**Product**
An air-operated, right-angle isolation valve for KF25 high-vacuum lines.

**Who needs it and why**
Builders of vacuum chambers use it in roughing, foreline and vent lines. If the compressed air fails, the chamber must be isolated with nobody present.

**Must fit**
- Two ISO 2861 KF25 ports at 90°, for standard clamps and centring rings. Each face is 51.5 mm from the crossing of the axes, to suit lines already built.
- Shop air, 60 to 80 psig (4.14 to 5.5 bar), through a standard R 1/8 male fitting. The pilot valve is sold separately.

**Targets**
- Vacuum from atmosphere down to 1.3e-9 mbar; helium leak below 5e-9 mbar l/s, through the seat and to outside.
- Holds 1 bar across the closed valve, from either side.
- Port bores at least 20 mm clear.
- No lubricant or compressed air may reach the vacuum.
- Bake-out at 150 °C, without taking the valve apart.
- 300,000 cycles before major parts are renewed.
- Any mounting position.
- Within 170 mm along the main axis, 90 mm along the side port and 65 mm across, without the air fitting. Valves stand side by side.
- At most 0.9 kg, since it hangs on its clamps.
- Vacuum seals renewable with the body still in the line.

**Volume and cost**
- 1,500 a year.
- Works cost of €220 or less; new tooling of €15,000 or less.

**Maker**
A vacuum-component firm with CNC machining, welding, a clean assembly room and leak testing. Its suppliers cover castings, forgings, sheet and foil work, plastics and rubber moulding, extrusions, springs, grinding, plating, anodising and electropolishing.

**Design reasoning**

## What the closed and open valve must withstand

Loss of air must shut the valve, so a spring closes it and air opens it. Two cases size the spring and the piston:

- **Shut, atmosphere under the seat.** The spring must still press the seal down.
- **Open, at 60 psig.** The piston must overcome the compressed spring, the vacuum load and seal friction.

At 80 psig the cylinder and its bolts carry 5.5 bar.

## Keeping grease and air out of the vacuum

| Choice | Option | Result |
|---|---|---|
| Stem seal | Sliding O-ring | Carries air and grease into the vacuum each stroke |
| | Formed bellows | At a stroke of about a quarter of its length, 15 mm needs 60 mm; the valve grows to 178 mm, over the 170 limit |
| | **Edge-welded bellows** | 15 mm stroke from 32.5 mm |
| Body | Milled from solid | A 75 × 80 × 57 mm block weighs 2.7 kg, for a valve of 0.77 kg |
| | Investment casting | Uses tooling money, and cut seal faces can open pores |
| | **Welded turned parts and tube** | Stock sizes, no body tooling |
| Stroke | 22.5 mm, clear of the side port | Open load rises to about 266 N; the piston has 260 N |
| | **15 mm** | About 239 N |
| Bonnet | Stainless steel | Adds about 0.2 kg, giving 0.97 kg |
| | **Aluminium** | 0.77 kg in all |

Stock sizes and the lack of body tooling settle the body. Every joint between vacuum and air is now a weld or a static seal.

## Balancing the poppet

The bellows is 32 mm outside and 18 mm inside, a mean of 25 mm. The seat O-ring's mean diameter is 25.3 mm. Atmosphere below lifts with π/4 × 25.3² × 0.101 = 51 N; atmosphere inside the bellows returns π/4 × 25² × 0.101 = 50 N. The spring therefore doesn't have to fight the pressure difference.

The spring has 2.2 mm wire, 25.5 mm outside diameter and 7.5 active coils. Its rate is 81,500 × 2.2⁴ / (8 × 23.3³ × 7.5) = 2.5 N/mm. From 90 mm free it gives 118 N at 43 mm (shut) and 156 N at 28 mm (open). The bellows, estimated at 1.1 N/mm, is stretched 3 mm when shut and compressed 12 mm when open. That leaves 118 + 50 − 51 − 3 = 114 N on the seat.

The poppet's 1.78 mm O-ring lies 1.4 mm deep, so metal contact stops it at 21% squeeze. This should take about 100 N.

## Enough piston at the lowest air pressure

| Open, 60 psig | N |
|---|---|
| Piston: (π/4)(30² − 9.97²) × 0.414 | 260 |
| Spring | −156 |
| Vacuum on the bellows | −50 |
| Bellows | −13 |
| Greased seals, estimated | −20 |
| Left over | 21 |

A 28 mm bore gives 222 N, less than the 239 N needed to open the valve fully. A 32 mm bore with the same wall leaves only 0.65 mm between the tube's socket and the cylinder O-ring groove. I take 30 mm.

The 1 mm cylinder wall sees 0.55 × 30 / 2 = 8 MPa, against a yield of about 205 MPa for 304. Air over the 42 mm O-ring groove parts the flanges with about 720 N. Four M4 bolts at 1.8 N m clamp with about 1.8 / (0.2 × 0.004) = 2,250 N each, 9,000 N in all. Both hold at 80 psig.

A spacer inside the spring stops the piston disc at 15 mm, before the coils close.

## Letting the poppet find its seat

The shaft's head lies in a T-slot in the poppet with 0.2 mm end play. The poppet can settle flat, and shaft rotation doesn't wind up the bellows. A spring pin shuts the slot's mouth, so the poppet can shift only about 0.2 mm on the shaft in any mounting.

The seat stands 5.9 mm above the shell's floor, clear of the welds. It is cut through the body flange's 36 mm bore after welding, in the same set-up as the bonnet seal face.

## Pieces, materials and processes

| Piece | Material | Process and what it asks |
|---|---|---|
| Shell | 304 | Cup turned from hollow bar; milled side opening |
| Side port | 304 | Turned from heavy tube; blend and saddle ball milled |
| Port tube | 304 | Stock 25.4 mm tube, square ends |
| Seat plate, KF flanges | 304 | Turned; sockets locate the tubes |
| Body flange | 304 | Turned; seal face, groove and threads finished after welding |
| Poppet | 304 | Turned and milled; thin weld lip |
| Bellows | AM-350 stainless, akin to 17-4PH | Stamped 0.12 mm diaphragms, edge welded |
| Bellows flange | 304 | Register and seal face in one chucking |
| Shaft | 304 | Turned from drawn bar, ground for bush and seal |
| Bonnet | 6061-T6 | Turned, drilled, anodised with fits masked |
| Piston disc and seal | 304, FKM | Laser-cut disc; rubber compression moulded on it |
| Spring | Spring steel | Coiled and shot peened for cycling |
| Spacer, cylinder flange and top | 304 | Turned |
| Cylinder tube | 304 | Turned; honed after its flange is welded on |

Bought parts are four FKM O-rings, a PTFE-lined bush, spring pin, M6 washer and all-metal lock nut, M4 × 32 bolts, spring washers, M3 × 12 screws and dust caps. FKM suits the bake; nitrile would not. The bolts end flush with the body flange, using its full 5 mm of thread.

The bonnet is 16 mm thick and holds an Rp 1/8 air port opposite the side port. A 1.5 mm riser feeds the piston and throttles both strokes.

## Building it around a loaded spring

1. Weld the body from inside or right through, so that no gap is trapped on the vacuum side. Machine body flange and seat, electropolish and leak test.
2. Slide the shaft into the poppet and press in the pin. Weld the bellows to its flange, then to the poppet. Leak test and fit the O-ring.
3. Add the bonnet with its bush and shaft seal, then piston, washer and nut. A 3 mm pin through the shaft's cross hole holds it against the nut.
4. Lower this insert onto its O-ring in the body.
5. Weld the cylinder, laser-mark the spring warning on its flange and add its O-ring. Place the spring, draw the cylinder down with M3 studding through the top vent, and tighten the bolts crosswise. Then tighten the cylinder's own two M3 screws into the bonnet.
6. Cycle, helium test and cap.

For service, an M3 × 35 screw through the vent threads into the shaft and cages the spring. Four bolts then release the insert, with the cylinder still screwed to the bonnet. To renew a bellows, 100 mm of M3 studding with a nut takes the place of the caging screw before the cylinder's own screws come out. The nut then lets the spring out over its 47 mm.

## Check against the brief

| Target | Verdict |
|---|---|
| KF25 ports, 90°, 51.5 mm | Met |
| R 1/8 fitting | Met: Rp 1/8 thread |
| Shuts without air | Met by the spring: 118 N against about 14 N of bellows, pressure difference and seal drag |
| Opens at 60 psig | To be tested; 21 N spare with friction as estimated, and the spring's load tolerance must fit within it |
| 1.3e-9 mbar; leak below 5e-9 mbar l/s | To be tested |
| 1 bar from either side | Not shown: about 104 N after seal drag, against an estimated 100 N (see seat force); leak to be tested |
| 20 mm port bores | Met: 22.1 mm |
| No grease or supply air in the vacuum | Met: no sliding seal faces it |
| 150 °C bake | To be tested, caps off: seal set and spring relaxation. Losing 4% of the spring's load would use up the seat's spare, so the wire must first be chosen for this heat |
| 300,000 cycles | To be tested, once fatigue of bellows and spring is worked out |
| Any mounting | Met: pin and bush guide the poppet; upside down, the stem's weight takes only about 1 N off the seat |
| 170 × 90 × 65 mm | Met: 151.4 × 80.9 × 57 with caps |
| 0.9 kg | Met: 0.77 kg |
| Seals renewed in the line | Met: four bolts |
| €220; €15,000 tooling | Not costed, quotes at 1,500 a year are needed; tube weldment, turned parts and standard O-rings serve it |

Trade-offs and open points:

- **Seat force.** With the cylinder vented I estimate 10 N of seal drag. About 104 N then remains, against about 100 N for full metal contact. A harder O-ring would be squeezed less. This stays open: before release the seat load must be worked out with the spring's tolerance and relaxation. If it falls short, the spring needs more preload, which comes out of the 21 N spare at 60 psig, or the O-ring less squeeze.
- **Flow.** The open poppet leaves about 14 mm of the side port's 22.1 mm bore uncovered. I estimate 8 l/s in molecular flow, to be tested; this is modest for the port size.
- **Spring life.** At about 980 MPa when open, the spring has a small fatigue margin. It must be calculated for the chosen wire between 118 and 156 N.
- **Service.** The spring stores 118² / (2 × 2.5) = 2.8 J. If the four bolts alone held it, taking them out without the caging screw would throw the cylinder off, and a line in the instructions isn't enough against that. Two M3 screws therefore hold the cylinder to the bonnet, with 118 / 2 = 59 N of spring load on each. If the caging screw is forgotten, the loosened bolts let bonnet and cylinder rise about 2 mm, until the piston rests on the bonnet; about 3 mm of bolt thread still holds. The two M3 screws can still free the spring when a bellows is renewed. The cylinder flange is therefore laser-marked beside each, in 2 mm letters: SPRING! FIT M3 STUD AND NUT FIRST. The instructions repeat it.
- **Renewal.** A worn bellows is replaced together with its flange, poppet and shaft.

design.py (build123d, millimetres) builds the pieces and their assembly, and ends with product, the parts list, where each made piece names the folder of its shop programs. Its other words: bodies: what moves as one, the first standing still; joins: how the copies of a body hold; joints: a tree, each at 0 in the pose drawn; loose: taken away before the rest moves; flexible: thin and springy; stops: copies that meet at the end of a range; springs: their two ends; order: each copy with the way it comes from, and how far; show: about six seconds of the product at work; stands: false if it is held, hung or bolted down; mounted: what a wall, door or bench holds; part_of: the larger machine; yearly: how many are made in a year; spec: the ratings, loads, sizes and flows of such a product; tolerances: datums, sizes and fits that matter, by piece.

FILE: design.py
"""Pneumatic KF25 angle valve, bellows sealed: air opens it, a spring shuts it."""
from math import radians, tan

from build123d import *


EDGE, PLAY = 0.3, 0.1  # broken edges; play on the diameter in weld sockets and registers
LEAD_IN, LEAD_D = 1.5, 0.8  # 15 degree cones that seals pass over

# Vacuum ports: ISO 2861 KF25 flanges on 1 inch tube
KF_D, KF_RIM, KF_TAPER, KF_RECESS_D, KF_RECESS = 40, 3, 15, 26.2, 2.5
KF_HUB_D, KF_LENGTH, KF_BORE, KF_WEB = 28, 12.7, 24, 4
KF_BACK = KF_RIM + (KF_D - KF_HUB_D) / 2 * tan(radians(KF_TAPER))
TUBE_D, TUBE_BORE = 25.4, 22.1
TUBE_SOCKET_D = 25.6  # takes ASTM A269 tube at its largest
REACH = 51.5  # from the crossing of the axes to each port face
CAP_WALL, CAP_SKIRT, CAP_BEAD, CAP_DRAFT = 0.9, 4.8, 0.4, 1.5

# Body
SHELL_D, SHELL_BORE, SHELL_ROUND = 42.4, 39.2, 2
COLLAR_D, COLLAR_BLEND = 30.4, 4
FLANGE_D, BODY_FLANGE_T, BELLOWS_FLANGE_T, BODY_CHAMFER = 57, 5, 4.5, 0.8
FLOOR_T, BODY_BORE, SHELL_SOCKET = 1.6, 36, 2
SEAT_D, SEAT_T, SEAT_RIM_D, SEAT_RIM, SEAT_SOCKET = 32, 7.5, 33, 0.8, 2
BOLT_CIRCLE, BOLTS, BOLT_START = 50, 4, 45
BOLT_D, BOLT_HEAD_D, SPRING_WASHER_T = 4, 7, 0.5
BOLT_LENGTH, BOLT_HOLE = 32, 4.3  # the trade's in-between length ends flush with the body flange

# Poppet, bellows and shaft
STROKE = 15
BELLOWS_D, BELLOWS_BORE = 32, 18  # its mean diameter is the seat ring's, so air under the poppet can't lift it
POPPET_D, POPPET_T, POPPET_BOSS_D, POPPET_H = BELLOWS_D, 5, 16, 16
SLOT_FLOOR, SLOT_W, SLOT_H, SLOT_NECK = 11, 10.3, 3, 6
PIN_D, PIN_BORE, PIN_LENGTH, PIN_DEPTH = 1.5, 0.9, 10, 5.5
PIN_X = (SLOT_W + PIN_D) / 2
NOTCH_W, NOTCH = 1.5, 1.2
WELD_LIP, RELIEF_W, RELIEF_D = 0.5, 1.1, 30.4
POCKET_D, POCKET, REGISTER, RECESS_D = 33.6, 2.5, 1.5, 23
SHAFT_D, SHAFT_PLAY, SHOULDER = 10, 0.03, 51
HEAD_D, HEAD_T, NECK_D, NECK_TOP = 9.9, 2.8, 5.5, 6
STUD_D, STUD_LENGTH, UNDERCUT_D, UNDERCUT_W = 6, 16, 4.6, 1.5
CROSS_D, CROSS_SINK_D, CROSS_SINK_ANGLE, CROSS_Z = 3, 4, 120, SHOULDER - 5.5
CAGE_D, CAGE_THREAD, CAGE_CORE, CAGE_DEPTH = 3, 6, 2.5, 7.5

# Bonnet
BONNET_T = 16
BONNET_SPIGOT, BONNET_BOSS_D, BONNET_BOSS, BONNET_BORE = 1.2, 16, 4, 10.2
BUSH_D, BUSH_LENGTH, BUSH_TIGHT = 12, 12, 0.04  # ISO 3547 wrapped bush
# The air port is ISO 7 Rp 1/8, not the tapered Rc; both seal on an R 1/8 fitting
AIR_THREAD_D, AIR_THREAD, AIR_D, AIR_DEPTH, AIR_Z = 9.73, 11, 8.6, 17.5, BONNET_T / 2
RISER_D, RISER_R, BREATHER_W, BREATHER, BREATHER_R = 1.5, 12.5, 3, 1.5, 9.7
PILOT_D, PILOT = 31, 1.7  # centres the cylinder

# Air cylinder
CYL_FLANGE_T, CYL_D, CYL_HEIGHT, TOP_T, TOP_ROUND, VENT_D = 6, 32, 49, 2, 1.5, 3.2
CYL_BORE, CYL_FLANGE_BORE, CYL_SOCKET, TOP_SPIGOT, TOP_PILOT = 30, PILOT_D + PLAY, 4, 1, 2.5
DISC_D, DISC_T, DISC_BORE, WASHER_T, NUT_H = 27.5, 2.5, 6.1, 1.6, 6
LIP_D, LIP_H, LIP_T, WAIST_D, LAND_D, SKIN = 30.8, 2.5, 0.8, 29.2, 29.7, 1
HUB_D, HUB_BORE, HUB_H = 13.4, 9.3, 3
SPRING_D, SPRING_WIRE, SPACER_D, SPACER_BORE, SPACER_HOLE = 25.5, 2.2, 19, 14, 2
# The cylinder's own M3 screws to the bonnet hold the spring when the four bolts are out
SCREW_D, SCREW_HEAD_D, SCREW_KEY, SCREW_LENGTH, SCREW_HOLE = 3, 5.5, 2.5, 12, 3.4
SCREW_CORE, SCREW_THREAD, SCREW_DEPTH = 2.5, 7, 8.5

# O-rings as (bore, cord) and their grooves as (inside, outside, height)
SEAT_RING, SEAT_GROOVE = (23.52, 1.78), (23.8, 26.8, 1.4)  # AS568-021
DOVETAIL, DOVETAIL_ROOT, DOVETAIL_LIP = 0.45, 0.5, 0.1
BONNET_RING, BONNET_GROOVE = (38, 2), (38, 43.2, 1.5)
CYL_RING, CYL_GROOVE = (37, 2.5), (35.4, 42, 1.9)
SHAFT_RING, SHAFT_GROOVE, SHAFT_RING_Z = (9.5, 1.8), (BONNET_BORE, 13, 2.5), 13

# Stations along the valve's axis, from the face of the axial port
SHELL_AT, BODY_FLANGE_AT = 32.5, 70
SEAT_AT = SHELL_AT + SEAT_T
BODY_TOP = BODY_FLANGE_AT + BODY_FLANGE_T
BONNET_AT = BODY_TOP + BELLOWS_FLANGE_T
CYL_FLANGE_AT = BONNET_AT + BONNET_T
BOLTS_AT = CYL_FLANGE_AT + CYL_FLANGE_T
CYL_AT, TOP_AT = BOLTS_AT - CYL_SOCKET, BOLTS_AT + CYL_HEIGHT - TOP_T
BELLOWS_AT, SHAFT_AT = SEAT_AT + POPPET_T, SEAT_AT + SLOT_FLOOR
PIN_AT = SEAT_AT + POPPET_H - PIN_LENGTH
PISTON_AT = SHAFT_AT + SHOULDER
SPRING_AT, SPRING_TOP = PISTON_AT + DISC_T, TOP_AT - TOP_SPIGOT
SPACER_AT = SPRING_AT + STROKE

PORT_TUBE_LENGTH = SHELL_AT + SEAT_SOCKET - KF_WEB
SIDE_PORT_END = REACH - KF_WEB
SHELL_LENGTH, SHELL_PORT_Z = BODY_FLANGE_AT + SHELL_SOCKET - SHELL_AT, REACH - SHELL_AT
BELLOWS_LENGTH = BODY_TOP + POCKET - BELLOWS_AT
SHAFT_LENGTH, CYL_LENGTH = SHOULDER + STUD_LENGTH, TOP_AT - CYL_AT
SPRING_LENGTH, SPACER_LENGTH = SPRING_TOP - SPRING_AT, SPRING_TOP - SPACER_AT

UP = (Align.CENTER, Align.CENTER, Align.MIN)


def half_section(*corners):
    """Half the section of a round piece, from (diameter, height) corners."""
    return Polygon(*[(d / 2, z) for d, z in corners], align=None)


def circles(piece, *wanted):
    """The circular edges at these (diameter, height) places."""
    return [e for e in piece.edges().filter_by(GeomType.CIRCLE) for d, z in wanted
            if abs(2 * e.radius - d) < 0.01 and (e.arc_center - Vector(0, 0, z)).length < 0.01]


def ring(bore, d, length, z=0, mode=Mode.ADD):
    """A ring or a ring groove that rises from z."""
    with BuildSketch(Plane.XY.offset(z)) as annulus:
        Circle(d / 2)
        Circle(bore / 2, mode=Mode.SUBTRACT)
    extrude(annulus.sketch, amount=length, mode=mode)


def bolt_places():
    return PolarLocations(BOLT_CIRCLE / 2, BOLTS, BOLT_START)


def screw_places(z=0):  # between the bolts, clear of the air port
    return Locations(*[(way * BOLT_CIRCLE / 2, 0, z) for way in (1, -1)])


def make_kf_flange():
    with BuildPart() as p:
        with BuildSketch(Plane.XZ):
            half_section((KF_BORE, 0), (KF_D, 0), (KF_D, KF_RIM), (KF_HUB_D, KF_BACK),
                         (KF_HUB_D, KF_LENGTH), (KF_BORE, KF_LENGTH))
        revolve(axis=Axis.Z)
        Cylinder(KF_RECESS_D / 2, KF_RECESS, align=UP, mode=Mode.SUBTRACT)  # takes the KF25 centring ring
        with Locations((0, 0, KF_WEB)):
            Cylinder(TUBE_SOCKET_D / 2, KF_LENGTH, align=UP, mode=Mode.SUBTRACT)
        chamfer(circles(p, (KF_D, 0), (KF_RECESS_D, 0), (KF_HUB_D, KF_LENGTH)), EDGE)
    return p.part


def make_port_tube():
    with BuildPart() as p:
        ring(TUBE_BORE, TUBE_D, PORT_TUBE_LENGTH)
    return p.part


def make_seat_plate():  # raises the seat clear of the welds, level with the side port's bore
    with BuildPart() as p:
        ring(TUBE_BORE, SEAT_D, SEAT_T)
        ring(TUBE_BORE, SEAT_RIM_D, SEAT_RIM)
        Cylinder(TUBE_SOCKET_D / 2, SEAT_SOCKET, align=UP, mode=Mode.SUBTRACT)
        chamfer(circles(p, (TUBE_BORE, SEAT_T), (SEAT_D, SEAT_T)), EDGE)
    return p.part


def make_shell():
    with BuildPart() as p:
        ring(SEAT_D + PLAY, SHELL_D, SHELL_LENGTH)
        fillet(circles(p, (SHELL_D, 0)), SHELL_ROUND)
        ring(SEAT_D, SHELL_BORE, SHELL_LENGTH, FLOOR_T, Mode.SUBTRACT)
        ring(SEAT_D, SEAT_RIM_D + PLAY, SEAT_RIM, mode=Mode.SUBTRACT)  # locates the seat plate
        with BuildSketch(Plane.XZ), Locations((0, SHELL_PORT_Z)):
            Circle((COLLAR_D + PLAY) / 2)
        extrude(amount=SHELL_D, mode=Mode.SUBTRACT)
    return p.part


def make_side_port():
    # The collar is milled on the tube and butt welded into the shell, not pulled from its wall
    with BuildPart() as p:
        Cylinder(SHELL_D / 2, SHELL_D, rotation=(0, 90, 0))
        Cylinder(TUBE_D / 2, SIDE_PORT_END, align=UP)
        fillet(p.edges().filter_by(GeomType.BSPLINE), COLLAR_BLEND)
        Cylinder(COLLAR_D / 2, SIDE_PORT_END, align=UP, mode=Mode.INTERSECT)
        Cylinder(SHELL_BORE / 2, SHELL_D, rotation=(0, 90, 0), mode=Mode.SUBTRACT)
        Cylinder(TUBE_BORE / 2, SIDE_PORT_END, align=UP, mode=Mode.SUBTRACT)
    return p.part


def make_body_flange():
    with BuildPart() as p:
        ring(BODY_BORE, FLANGE_D, BODY_FLANGE_T)
        Cylinder((SHELL_D + PLAY) / 2, SHELL_SOCKET, align=UP, mode=Mode.SUBTRACT)
        chamfer(circles(p, (FLANGE_D, 0)), BODY_CHAMFER)
        chamfer(circles(p, (FLANGE_D, BODY_FLANGE_T), (BODY_BORE, BODY_FLANGE_T)), EDGE)
        ring(*BONNET_GROOVE, BODY_FLANGE_T - BONNET_GROOVE[2], Mode.SUBTRACT)
        with bolt_places():
            Hole(BOLT_D / 2)  # M4
    return p.part


def make_poppet():
    inside, outside, depth = SEAT_GROOVE
    narrow, wide, flank = inside - 2 * DOVETAIL, outside + 2 * DOVETAIL, depth - DOVETAIL_ROOT
    with BuildPart() as p:
        Cylinder(POPPET_D / 2, POPPET_T, align=UP)
        Cylinder(POPPET_BOSS_D / 2, POPPET_H, align=UP)
        chamfer(circles(p, (POPPET_D, 0), (POPPET_BOSS_D, POPPET_H)), EDGE)
        ring(RELIEF_D, POPPET_D, -RELIEF_W, POPPET_T - WELD_LIP, Mode.SUBTRACT)
        with BuildSketch(Plane.XZ):  # the dovetail's mouth is narrower than the O-ring's cord
            half_section((inside, 0), (outside, 0), (wide, flank), (wide, depth), (narrow, depth), (narrow, flank))
        revolve(axis=Axis.Z, mode=Mode.SUBTRACT)
        fillet(circles(p, (inside, 0), (outside, 0)), DOVETAIL_LIP)
        with BuildSketch(), Locations((POPPET_D / 2, 0)):  # vents both undercuts; the floor that seals stays whole
            SlotCenterToCenter(POPPET_D - TUBE_BORE, NOTCH_W)
        extrude(amount=NOTCH, mode=Mode.SUBTRACT)
        for width, height in (SLOT_W, SLOT_H), (SLOT_NECK, POPPET_H):  # T-slot for the shaft's head
            with BuildSketch(Plane.XY.offset(SLOT_FLOOR)), Locations((POPPET_BOSS_D / 2, 0)):
                SlotCenterToCenter(POPPET_BOSS_D, width)
            extrude(amount=height, mode=Mode.SUBTRACT)
        with Locations((PIN_X, 0, SLOT_FLOOR)):  # a pin shuts the slot, so the poppet stays centred
            Hole(PIN_D / 2, PIN_DEPTH)
    return p.part


def make_bellows():  # envelope of the edge-welded diaphragms
    with BuildPart() as p:
        ring(BELLOWS_BORE, BELLOWS_D, BELLOWS_LENGTH)
    return p.part


def make_bellows_flange():  # the plate between body and bonnet
    with BuildPart() as p:
        ring(BELLOWS_BORE, FLANGE_D, BELLOWS_FLANGE_T)
        ring(POCKET_D, BODY_BORE - PLAY, -REGISTER)
        Cylinder(POCKET_D / 2, POCKET, align=UP, mode=Mode.SUBTRACT)
        with Locations((0, 0, POCKET + WELD_LIP)):  # centres the bonnet, and leaves a weld lip at the bore
            Cylinder(RECESS_D / 2, BELLOWS_FLANGE_T, align=UP, mode=Mode.SUBTRACT)
        chamfer(circles(p, (FLANGE_D, 0), (FLANGE_D, BELLOWS_FLANGE_T), (BODY_BORE - PLAY, -REGISTER)), EDGE)
        with bolt_places():
            Hole(BOLT_HOLE / 2)
    return p.part


def make_shaft():
    d = SHAFT_D - SHAFT_PLAY
    with BuildPart() as p:
        with BuildSketch(Plane.XZ):
            half_section((0, 0), (HEAD_D, 0), (HEAD_D, HEAD_T), (NECK_D, HEAD_T), (NECK_D, NECK_TOP),
                         (d - LEAD_D, NECK_TOP), (d, NECK_TOP + LEAD_IN), (d, SHOULDER - LEAD_IN),
                         (d - LEAD_D, SHOULDER), (STUD_D, SHOULDER), (STUD_D, SHAFT_LENGTH), (0, SHAFT_LENGTH))
        revolve(axis=Axis.Z)
        ring(UNDERCUT_D, STUD_D, UNDERCUT_W, SHOULDER + DISC_T, Mode.SUBTRACT)
        chamfer(circles(p, (HEAD_D, 0)), EDGE)
        chamfer(circles(p, (STUD_D, SHAFT_LENGTH)), (STUD_D - UNDERCUT_D) / 2)
        # A pin in the cross hole holds the shaft against the nut; the hole stays above the shaft seal
        with Locations(*[Plane((way * d / 2, 0, CROSS_Z), z_dir=(way, 0, 0)) for way in (1, -1)]):
            CounterSinkHole(CROSS_D / 2, CROSS_SINK_D / 2, d, CROSS_SINK_ANGLE)
        with Locations((0, 0, SHAFT_LENGTH)):  # M3: a screw through the vent cages the spring for service
            CounterBoreHole(CAGE_CORE / 2, CAGE_D / 2, CAGE_THREAD, CAGE_DEPTH)
    return p.part


def make_bonnet():
    with BuildPart() as p:
        ring(BONNET_BORE, FLANGE_D, BONNET_T)
        ring(BONNET_BORE, PILOT_D, PILOT, BONNET_T)
        ring(BONNET_BORE, BONNET_BOSS_D, -BONNET_BOSS)
        ring(BONNET_BORE, RECESS_D - PLAY, -BONNET_SPIGOT)
        ring(BONNET_BORE, BUSH_D, BUSH_LENGTH, -BONNET_BOSS, Mode.SUBTRACT)
        ring(*SHAFT_GROOVE, SHAFT_RING_Z - SHAFT_GROOVE[2] / 2, Mode.SUBTRACT)
        chamfer(circles(p, (FLANGE_D, 0), (FLANGE_D, BONNET_T), (BUSH_D, -BONNET_BOSS), (BONNET_BOSS_D, -BONNET_BOSS),
                        (RECESS_D - PLAY, -BONNET_SPIGOT), (PILOT_D, BONNET_T + PILOT)), EDGE)
        with bolt_places():
            Hole(BOLT_HOLE / 2)
        with screw_places(BONNET_T):  # M3, for the cylinder's own screws
            CounterBoreHole(SCREW_CORE / 2, SCREW_D / 2, SCREW_THREAD, SCREW_DEPTH)
        with Locations(Plane((0, FLANGE_D / 2, AIR_Z), z_dir=(0, 1, 0))):  # air port
            CounterBoreHole(AIR_D / 2, AIR_THREAD_D / 2, AIR_THREAD, AIR_DEPTH)
        with Locations((0, RISER_R, AIR_Z)):  # restrictor to the underside of the piston
            Cylinder(RISER_D / 2, BONNET_T, align=UP, mode=Mode.SUBTRACT)
        with BuildSketch(Plane.XY.offset(BREATHER)), Locations((FLANGE_D / 2, 0)):  # the bellows breathes here
            SlotCenterToCenter(FLANGE_D - 2 * BREATHER_R, BREATHER_W)
        extrude(amount=-BREATHER - BONNET_SPIGOT, mode=Mode.SUBTRACT)
    return p.part


def make_cylinder_flange():
    with BuildPart() as p:
        ring(CYL_FLANGE_BORE, FLANGE_D, CYL_FLANGE_T)
        ring(CYL_FLANGE_BORE, CYL_D + PLAY, -CYL_SOCKET, CYL_FLANGE_T, Mode.SUBTRACT)
        ring(*CYL_GROOVE, mode=Mode.SUBTRACT)
        chamfer(circles(p, (FLANGE_D, 0), (FLANGE_D, CYL_FLANGE_T), (CYL_FLANGE_BORE, 0)), EDGE)
        with screw_places():  # laser-marked beside each: SPRING! FIT M3 STUD AND NUT FIRST
            Hole(SCREW_HOLE / 2)
        with bolt_places():
            Hole(BOLT_HOLE / 2)
    return p.part


def make_cylinder_tube():
    with BuildPart() as p:
        ring(CYL_BORE, CYL_D, CYL_LENGTH)
        Cone((CYL_BORE + LEAD_D) / 2, CYL_BORE / 2, LEAD_IN, align=UP, mode=Mode.SUBTRACT)
    return p.part


def make_cylinder_top():
    with BuildPart() as p:
        ring(VENT_D, CYL_D, TOP_T)
        ring(VENT_D, CYL_BORE - PLAY, -TOP_SPIGOT)
        ring(VENT_D, SPACER_BORE - PLAY, -TOP_PILOT, -TOP_SPIGOT)  # centres the spacer
        fillet(circles(p, (CYL_D, TOP_T)), TOP_ROUND)
    return p.part


def make_spacer():  # guides the spring, and is long enough to stop the piston before the coils close
    with BuildPart() as p:
        ring(SPACER_BORE, SPACER_D, SPACER_LENGTH)
        chamfer(circles(p, (SPACER_D, 0), (SPACER_D, SPACER_LENGTH)), LEAD_IN)
        with Locations(Plane.YZ.shift_origin((0, 0, SPACER_LENGTH / 2))):
            Hole(SPACER_HOLE / 2)  # joins the spring's room to the vent
    return p.part


def make_piston_disc():
    with BuildPart() as p:
        ring(DISC_BORE, DISC_D, DISC_T)
    return p.part


def make_piston_seal():  # the lip presses on the cylinder, the hub on the shaft, and the land guides
    spring_seat, top = SPRING_D + SKIN / 2, DISC_T + SKIN
    with BuildPart() as p:
        with BuildSketch(Plane.XZ):
            half_section((HUB_BORE, 0), (HUB_BORE, -HUB_H), (HUB_D, -HUB_H), (HUB_D + SKIN, -SKIN),
                         (DISC_D, -SKIN), (LIP_D - 2 * LIP_T, -LIP_H), (LIP_D, -LIP_H), (WAIST_D, 0),
                         (LAND_D, DISC_T / 2), (LAND_D, top), (SPRING_D + SKIN, top),
                         (spring_seat, DISC_T), (DISC_D, DISC_T), (DISC_D, 0))
        revolve(axis=Axis.Z)
    return p.part


def make_spring():  # envelope of the coils
    with BuildPart() as p:
        ring(SPRING_D - 2 * SPRING_WIRE, SPRING_D, SPRING_LENGTH)
    return p.part


def make_shipping_cap():
    outside, draft = KF_D + 2 * CAP_WALL, 2 * tan(radians(CAP_DRAFT))
    bead, slack = KF_RIM + CAP_BEAD, draft * KF_RIM  # the bead's 45 degree flank lies on the flange's back edge
    with BuildPart() as p:
        with BuildSketch(Plane.XZ):
            half_section((0, -CAP_WALL), (outside, -CAP_WALL), (outside + draft * (CAP_SKIRT + CAP_WALL), CAP_SKIRT),
                         (KF_D + draft * CAP_SKIRT, CAP_SKIRT), (KF_D - 2 * CAP_BEAD, bead + CAP_BEAD),
                         (KF_D - 2 * CAP_BEAD, bead), (KF_D + slack, KF_RIM - slack / 2), (KF_D, 0), (0, 0))
        revolve(axis=Axis.Z)
        fillet(circles(p, (outside, -CAP_WALL)), CAP_WALL)
        fillet(circles(p, (KF_D, 0)), EDGE)
    return p.part


def make_o_ring(bore, cord):  # drawn unsqueezed
    with BuildPart() as p:
        Torus((bore + cord) / 2, cord / 2)
    return p.part


def make_bush():
    with BuildPart() as p:
        ring(SHAFT_D, BUSH_D + BUSH_TIGHT, BUSH_LENGTH)
    return p.part


def make_slot_pin():  # ISO 8752 spring pin as fitted, its slit closed
    with BuildPart() as p:
        ring(PIN_BORE, PIN_D, PIN_LENGTH)
    return p.part


def make_bolt(d=BOLT_D, head_d=BOLT_HEAD_D, length=BOLT_LENGTH, key=3):  # ISO 4762
    with BuildPart() as p:
        Cylinder(head_d / 2, d, align=UP)
        with Locations((0, 0, -length)):
            Cylinder(d / 2, length, align=UP)
        chamfer(circles(p, (head_d, d), (d, -length)), 0.4)
        with BuildSketch(Plane.XY.offset(d)):
            RegularPolygon(key / 2, 6, major_radius=False)
        extrude(amount=-0.55 * d, mode=Mode.SUBTRACT)
    return p.part


def make_washer(bore, d, thickness):  # the dished spring washers are drawn flat
    with BuildPart() as p:
        ring(bore, d, thickness)
    return p.part


def make_lock_nut():  # ISO 7042 M6, all metal
    with BuildPart() as p:
        with BuildSketch():
            RegularPolygon(5, 6, major_radius=False)
        extrude(amount=4.5)
        Cylinder(4.5, NUT_H, align=UP)
        Hole(STUD_D / 2)
    return p.part


def axial(station):
    """A place on the valve's axis, which lies along x."""
    return Pos(station, 0, FLANGE_D / 2) * Rot(0, 90, 0)


def side(depth):
    """A place on the side port's axis, measured in from its face."""
    return Pos(REACH, depth - REACH, FLANGE_D / 2) * Rot(-90, 0, 0)


if __name__ == "__main__":
    kf_flange, cap, bolt = make_kf_flange(), make_shipping_cap(), make_bolt()
    spring_washer = make_washer(BOLT_HOLE, BOLT_HEAD_D, SPRING_WASHER_T)
    screw = make_bolt(SCREW_D, SCREW_HEAD_D, SCREW_LENGTH, SCREW_KEY)
    assembly = Compound(children=[
        axial(SHELL_AT) * make_shell(),  # Shell-1
        axial(SHELL_AT) * make_seat_plate(),  # Seat plate-1
        axial(KF_WEB) * make_port_tube(),  # Port tube-1
        side(REACH) * Rot(180, 0, 0) * make_side_port(),  # Side port-1
        axial(BODY_FLANGE_AT) * make_body_flange(),  # Body flange-1
        axial(0) * kf_flange,  # KF flange-1
        side(0) * kf_flange,  # KF flange-2
        axial(SEAT_AT) * make_poppet(),  # Poppet-1
        axial(BELLOWS_AT) * make_bellows(),  # Bellows-1
        axial(BODY_TOP) * make_bellows_flange(),  # Bellows flange-1
        axial(SHAFT_AT) * make_shaft(),  # Shaft-1
        axial(PIN_AT) * Pos(PIN_X, 0) * make_slot_pin(),  # Slot pin-1
        axial(BONNET_AT) * make_bonnet(),  # Bonnet-1
        axial(BONNET_AT - BONNET_BOSS) * make_bush(),  # Bush-1
        axial(PISTON_AT) * make_piston_disc(),  # Piston disc-1
        axial(PISTON_AT) * make_piston_seal(),  # Piston seal-1
        axial(SPRING_AT) * make_washer(6.4, 12, WASHER_T),  # Washer-1
        axial(SPRING_AT + WASHER_T) * make_lock_nut(),  # Lock nut-1
        axial(SPRING_AT) * make_spring(),  # Spring-1
        axial(SPACER_AT) * make_spacer(),  # Spacer-1
        axial(CYL_FLANGE_AT) * make_cylinder_flange(),  # Cylinder flange-1
        axial(CYL_AT) * make_cylinder_tube(),  # Cylinder tube-1
        axial(TOP_AT) * make_cylinder_top(),  # Cylinder top-1
        axial(SEAT_AT + SEAT_GROOVE[2] - SEAT_RING[1] / 2) * make_o_ring(*SEAT_RING),  # Poppet O-ring-1
        axial(BODY_TOP - BONNET_GROOVE[2] / 2) * make_o_ring(*BONNET_RING),  # Bonnet O-ring-1
        axial(BONNET_AT + SHAFT_RING_Z) * make_o_ring(*SHAFT_RING),  # Shaft O-ring-1
        axial(CYL_FLANGE_AT + CYL_GROOVE[2] / 2) * make_o_ring(*CYL_RING),  # Cylinder O-ring-1
        *[axial(BOLTS_AT) * place * spring_washer for place in bolt_places()],  # Spring washer
        *[axial(BOLTS_AT + SPRING_WASHER_T) * place * bolt for place in bolt_places()],  # Bolt
        *[axial(BOLTS_AT) * place * screw for place in screw_places()],  # Cylinder screw
        axial(0) * cap,  # Shipping cap-1
        side(0) * cap,  # Shipping cap-2
    ])


def made(folder, material="stainless steel 304", finish="polished stainless steel"):
    return {"folder": folder, "material": material, "finish": finish}


def o_ring(bore, cord):  # 70 Shore A
    return {"bought": f"ORING {bore}x{cord}", "material": "rubber FKM", "finish": "black rubber"}


def point(station, y=0):
    return [station, y, FLANGE_D / 2]


def put(copy, way, travel):
    return {"put": [copy], "from": way, "travel": travel}


def fit(d, z, size, **finish):
    return {"at": [0, d / 2, z], "size": size, **finish}


def seal_face(seal, z):
    return {"at": [0, sum(seal) / 2, z], "place": 0.03, "ra": 0.8}


ABOVE, BELOW, SIDE = [1, 0, 0], [-1, 0, 0], [0, -1, 0]
IN_VACUUM = ["Shell-1", "Seat plate-1", "Port tube-1", "Side port-1", "Body flange-1", "KF flange-1", "KF flange-2",
             "Poppet-1", "Bellows-1", "Bellows flange-1", "Poppet O-ring-1", "Bonnet O-ring-1"]

product = {
    "name": "Pneumatic KF25 vacuum angle valve",
    "yearly": 1500,
    "pieces": {
        "Shell": made("shell"),
        "Seat plate": made("seat_plate"),
        "Port tube": made("port_tube"),
        "Side port": made("side_port"),
        "Body flange": made("body_flange"),
        "KF flange": made("kf_flange"),
        "Poppet": made("poppet", finish="stainless steel"),
        "Bellows": made("bellows", "stainless steel 17-4PH", "stainless steel"),
        "Bellows flange": made("bellows_flange", finish="stainless steel"),
        "Shaft": made("shaft"),
        "Bonnet": made("bonnet", "aluminium 6061-T6", "black anodised"),
        "Piston disc": made("piston_disc", finish="stainless steel"),
        "Piston seal": made("piston_seal", "rubber FKM", "black rubber"),
        "Spring": made("spring", "spring steel", "blackened steel"),
        "Spacer": made("spacer", finish="stainless steel"),
        "Cylinder flange": made("cylinder_flange"),
        "Cylinder tube": made("cylinder_tube"),
        "Cylinder top": made("cylinder_top"),
        "Shipping cap": {"bought": "KF25 flange dust cap", "material": "LDPE", "grams": 1.7, "flexible": True,
                         "finish": "clear"},
        "Poppet O-ring": o_ring(*SEAT_RING),
        "Bonnet O-ring": o_ring(*BONNET_RING),
        "Shaft O-ring": o_ring(*SHAFT_RING),
        "Cylinder O-ring": o_ring(*CYL_RING),
        "Bush": {"bought": "PTFE-lined wrapped bush ISO 3547 10x12x12", "material": "phosphor bronze",
                 "finish": "bronze", "grams": 3},
        "Bolt": {"bought": f"ISO4762 M{BOLT_D}x{BOLT_LENGTH}", "material": "stainless steel 304", "finish": "stainless steel"},
        "Cylinder screw": {"bought": f"ISO4762 M{SCREW_D}x{SCREW_LENGTH}", "material": "stainless steel 304",
                           "finish": "stainless steel"},
        "Spring washer": {"bought": "ribbed spring washer M4, 4.3x7x0.5", "material": "stainless spring steel 301",
                          "finish": "stainless steel", "grams": 0.1},
        "Washer": {"bought": "ISO7089 M6"},
        "Lock nut": {"bought": "all-metal lock nut ISO 7042 M6", "material": "bolt steel 23MnB4", "finish": "zinc steel",
                     "grams": 2.5,
                     "threads": [{"male": False, "d": STUD_D, "pitch": 1, "from": [0, 0, 0], "to": [0, 0, NUT_H]}]},
        "Slot pin": {"bought": f"spring pin ISO 8752 {PIN_D}x{PIN_LENGTH}", "material": "stainless spring steel 301",
                     "finish": "stainless steel", "grams": 0.1},
    },
    "bodies": {
        "housing": ["Shell-1"],
        # The poppet follows the shaft after 0.2 of end play, which lets it settle flat
        "stem": ["Poppet-1", "Poppet O-ring-1", "Slot pin-1", "Shaft-1", "Piston disc-1", "Piston seal-1", "Washer-1",
                 "Lock nut-1"],
        "axial cap": ["Shipping cap-1"],
        "side cap": ["Shipping cap-2"],
    },
    "joins": [  # TIG without filler; on the body from inside or right through
        ["Port tube-1", "Seat plate-1", "weld"],
        ["Seat plate-1", "Shell-1", "weld"],
        ["Side port-1", "Shell-1", "weld"],  # the saddle rests on a backing mandrel in the shell's bore
        ["Body flange-1", "Shell-1", "weld"],
        ["KF flange-1", "Port tube-1", "weld"],
        ["KF flange-2", "Side port-1", "weld"],
        ["Bellows-1", "Bellows flange-1", "weld"],  # by laser at the bore; likewise to Poppet-1 at the rim
        ["Spacer-1", "Cylinder top-1", "weld"],  # two tacks in the spacer's chamfer, clear of the spring
        ["Cylinder top-1", "Cylinder tube-1", "weld"],
        ["Cylinder flange-1", "Cylinder tube-1", "weld"],  # by laser, to keep the bore round
        ["Bush-1", "Bonnet-1", "press"],
        ["Slot pin-1", "Poppet-1", "press"],
        ["Piston seal-1", "Piston disc-1", "overmould"],
    ],
    "joints": [
        {"name": "lift", "type": "slide", "on": "housing", "moves": "stem", "at": point(BONNET_AT), "axis": ABOVE,
         "range": [0, STROKE]},
        # Each cap snaps on by its bead and is pulled right off before use
        {"name": "axial cap", "type": "slide", "on": "housing", "moves": "axial cap", "at": point(0), "axis": BELOW,
         "range": [0, 40], "loose": True},
        {"name": "side cap", "type": "slide", "on": "housing", "moves": "side cap", "at": point(REACH, -REACH),
         "axis": SIDE, "range": [0, 60], "loose": True},
    ],
    "stops": [
        # The seat ring takes about 100 N to the metal (21% squeeze), and gets 114 N with 1 bar under the poppet
        {"joint": "lift", "at": 0, "between": ["Poppet-1", "Seat plate-1"]},
        {"joint": "lift", "at": STROKE, "between": ["Piston disc-1", "Spacer-1"]},
    ],
    "springs": [
        {"copy": "Spring-1", "from": ["stem", point(SPRING_AT)], "to": ["housing", point(SPRING_TOP)]},
        {"copy": "Bellows-1", "from": ["stem", point(BELLOWS_AT)], "to": ["housing", point(BELLOWS_AT + BELLOWS_LENGTH)]},
    ],
    "order": [
        {"put": ["Shell-1"]},
        put("Side port-1", SIDE, 20),
        {"group": "seat", "steps": [{"put": ["Seat plate-1"]}, put("Port tube-1", BELOW, 20)]},
        put("@seat", BELOW, 20),
        put("Body flange-1", ABOVE, 20),
        put("KF flange-1", BELOW, 20),
        put("KF flange-2", SIDE, 20),  # then body flange and seat are machined in one set-up
        {"group": "bonnet", "steps": [
            {"put": ["Bonnet-1"]}, put("Bush-1", BELOW, 20), put("Shaft O-ring-1", ABOVE, 15)]},  # ring folded in
        {"group": "piston", "steps": [{"put": ["Piston disc-1"]}, put("Piston seal-1", BELOW, 15)]},  # moulded on
        {"group": "bellows", "steps": [{"put": ["Bellows flange-1"]}, put("Bellows-1", BELOW, 10)]},
        {"group": "insert", "steps": [
            {"put": ["Poppet-1"]},
            put("Shaft-1", [0, 0, -1], 30),
            put("Slot pin-1", ABOVE, 80),
            put("@bellows", ABOVE, 90),
            put("Poppet O-ring-1", BELOW, 10),
            put("@bonnet", ABOVE, 60),
            put("@piston", ABOVE, 30),
            put("Washer-1", ABOVE, 20),
            put("Lock nut-1", ABOVE, 20)]},  # 1.5 N m over its running torque, against a pin in the cross hole
        {"group": "top", "steps": [{"put": ["Cylinder top-1"]}, put("Spacer-1", BELOW, 10)]},
        {"group": "cylinder", "steps": [
            {"put": ["Cylinder tube-1"]},
            put("Cylinder flange-1", BELOW, 10),  # the bore is honed after this weld
            put("@top", ABOVE, 30),
            put("Cylinder O-ring-1", BELOW, 10)]},
        put("Bonnet O-ring-1", ABOVE, 10),
        put("@insert", ABOVE, 60),
        put("Spring-1", ABOVE, 30),
        # Bore, lip and shaft ring get PFPE grease. M3 studding from the shaft through the vent draws the cylinder down.
        # In service an M3 x 35 screw goes there before the bolts come out: the insert lifts off with its spring caged.
        put("@cylinder", ABOVE, 70),
        {"put": [f"Spring washer-{n + 1}" for n in range(BOLTS)], "from": ABOVE, "travel": 60},
        {"put": [f"Bolt-{n + 1}" for n in range(BOLTS)], "from": ABOVE, "travel": 80},  # A2-70, 1.8 N m crosswise
        {"put": ["Cylinder screw-1", "Cylinder screw-2"], "from": ABOVE, "travel": 60},  # A2-70, 0.8 N m
        put("Shipping cap-1", BELOW, 15),
        put("Shipping cap-2", SIDE, 15),
    ],
    "show": [
        {"move": {"axial cap": 40, "side cap": 60}, "seconds": 1.2},
        {"move": {"lift": STROKE}, "seconds": 1.2},
        {"move": {"lift": 0}, "seconds": 0.8},
        {"move": {"lift": STROKE}, "seconds": 1.2},
        {"move": {"lift": 0}, "seconds": 0.8},
        {"move": {"axial cap": 0, "side cap": 0}, "seconds": 1},
    ],
    "tolerances": {
        "Bonnet": {"features": [fit(BUSH_D, 0, "H7"), fit(RECESS_D - PLAY, -BONNET_SPIGOT / 2, "h9"),
                                fit(PILOT_D, BONNET_T + PILOT / 2, "h8")]},
        "Shaft": {"features": [fit(SHAFT_D - SHAFT_PLAY, SHOULDER / 2, "h7", ra=0.4)]},
        "Cylinder tube": {"features": [fit(CYL_BORE, CYL_LENGTH / 2, "H9", ra=0.4), fit(CYL_D, CYL_SOCKET / 2, "h9")]},
        "Cylinder flange": {"features": [fit(CYL_FLANGE_BORE, PILOT / 2, "H8"),
                                         fit(CYL_D + PLAY, CYL_FLANGE_T - CYL_SOCKET / 2, "H9")]},
        "Bellows flange": {"features": [fit(BODY_BORE - PLAY, -REGISTER / 2, "h9"), seal_face(BONNET_RING, 0),
                                        fit(RECESS_D, BELLOWS_FLANGE_T - BONNET_SPIGOT / 2, "H9")]},
        "Body flange": {"features": [fit(BODY_BORE, BODY_FLANGE_T - REGISTER / 2, "H9"),
                                     fit(SHELL_D + PLAY, SHELL_SOCKET / 2, "H9"),
                                     seal_face(BONNET_RING, BODY_FLANGE_T - BONNET_GROOVE[2])]},
        "Shell": {"features": [fit(SHELL_D, SHELL_LENGTH / 2, "h9"), fit(SEAT_D + PLAY, (SEAT_RIM + FLOOR_T) / 2, "H9")]},
        "Seat plate": {"features": [fit(SEAT_D, SEAT_T / 2, "h9"), seal_face(SEAT_RING, SEAT_T)]},
        "Poppet": {"features": [seal_face(SEAT_RING, SEAT_GROOVE[2])]},
    },
    "stands": False,
    "mounted": ["KF flange-1", "KF flange-2"],
    "part_of": "vacuum line",
    "spec": {
        "mates": [["KF flange-1", "KF25 flange", point(0), BELOW],
                  ["KF flange-2", "KF25 flange", point(REACH, -REACH), SIDE],
                  ["Bonnet-1", "Rp1/8"]],
        "vacuum": IN_VACUUM, "wetted": IN_VACUUM, "meets": ["air", "N2"],
        "mbar": 1.3e-9, "bar": 1, "bake_c": 150, "range_c": [5, 80], "size": [151, 81, 57], "grams": 770,
        # 60 psig on the piston gives 260 N; vacuum takes 50, the spring 156, the bellows 13, greased seals about 20
        "work": [{"drive": "lift", "by": "fluid", "out": "lift", "travel": STROKE, "newtons": 50, "rated": 260}],
        "loads": [{"in": "Cylinder tube-1", "bar": 5.5}],
        "flows": [{"of": "vacuum", "bar": 1, "in": point(KF_WEB), "out": point(REACH, KF_WEB - REACH),
                   "open": {"lift": STROKE}, "shut": {"lift": 0}},
                  {"of": "air", "bar": 5.5, "in": point(BONNET_AT + AIR_Z, FLANGE_D / 2 - AIR_THREAD / 2),
                   "out": point(CYL_AT + LEAD_IN, RISER_R)}],
    },
}
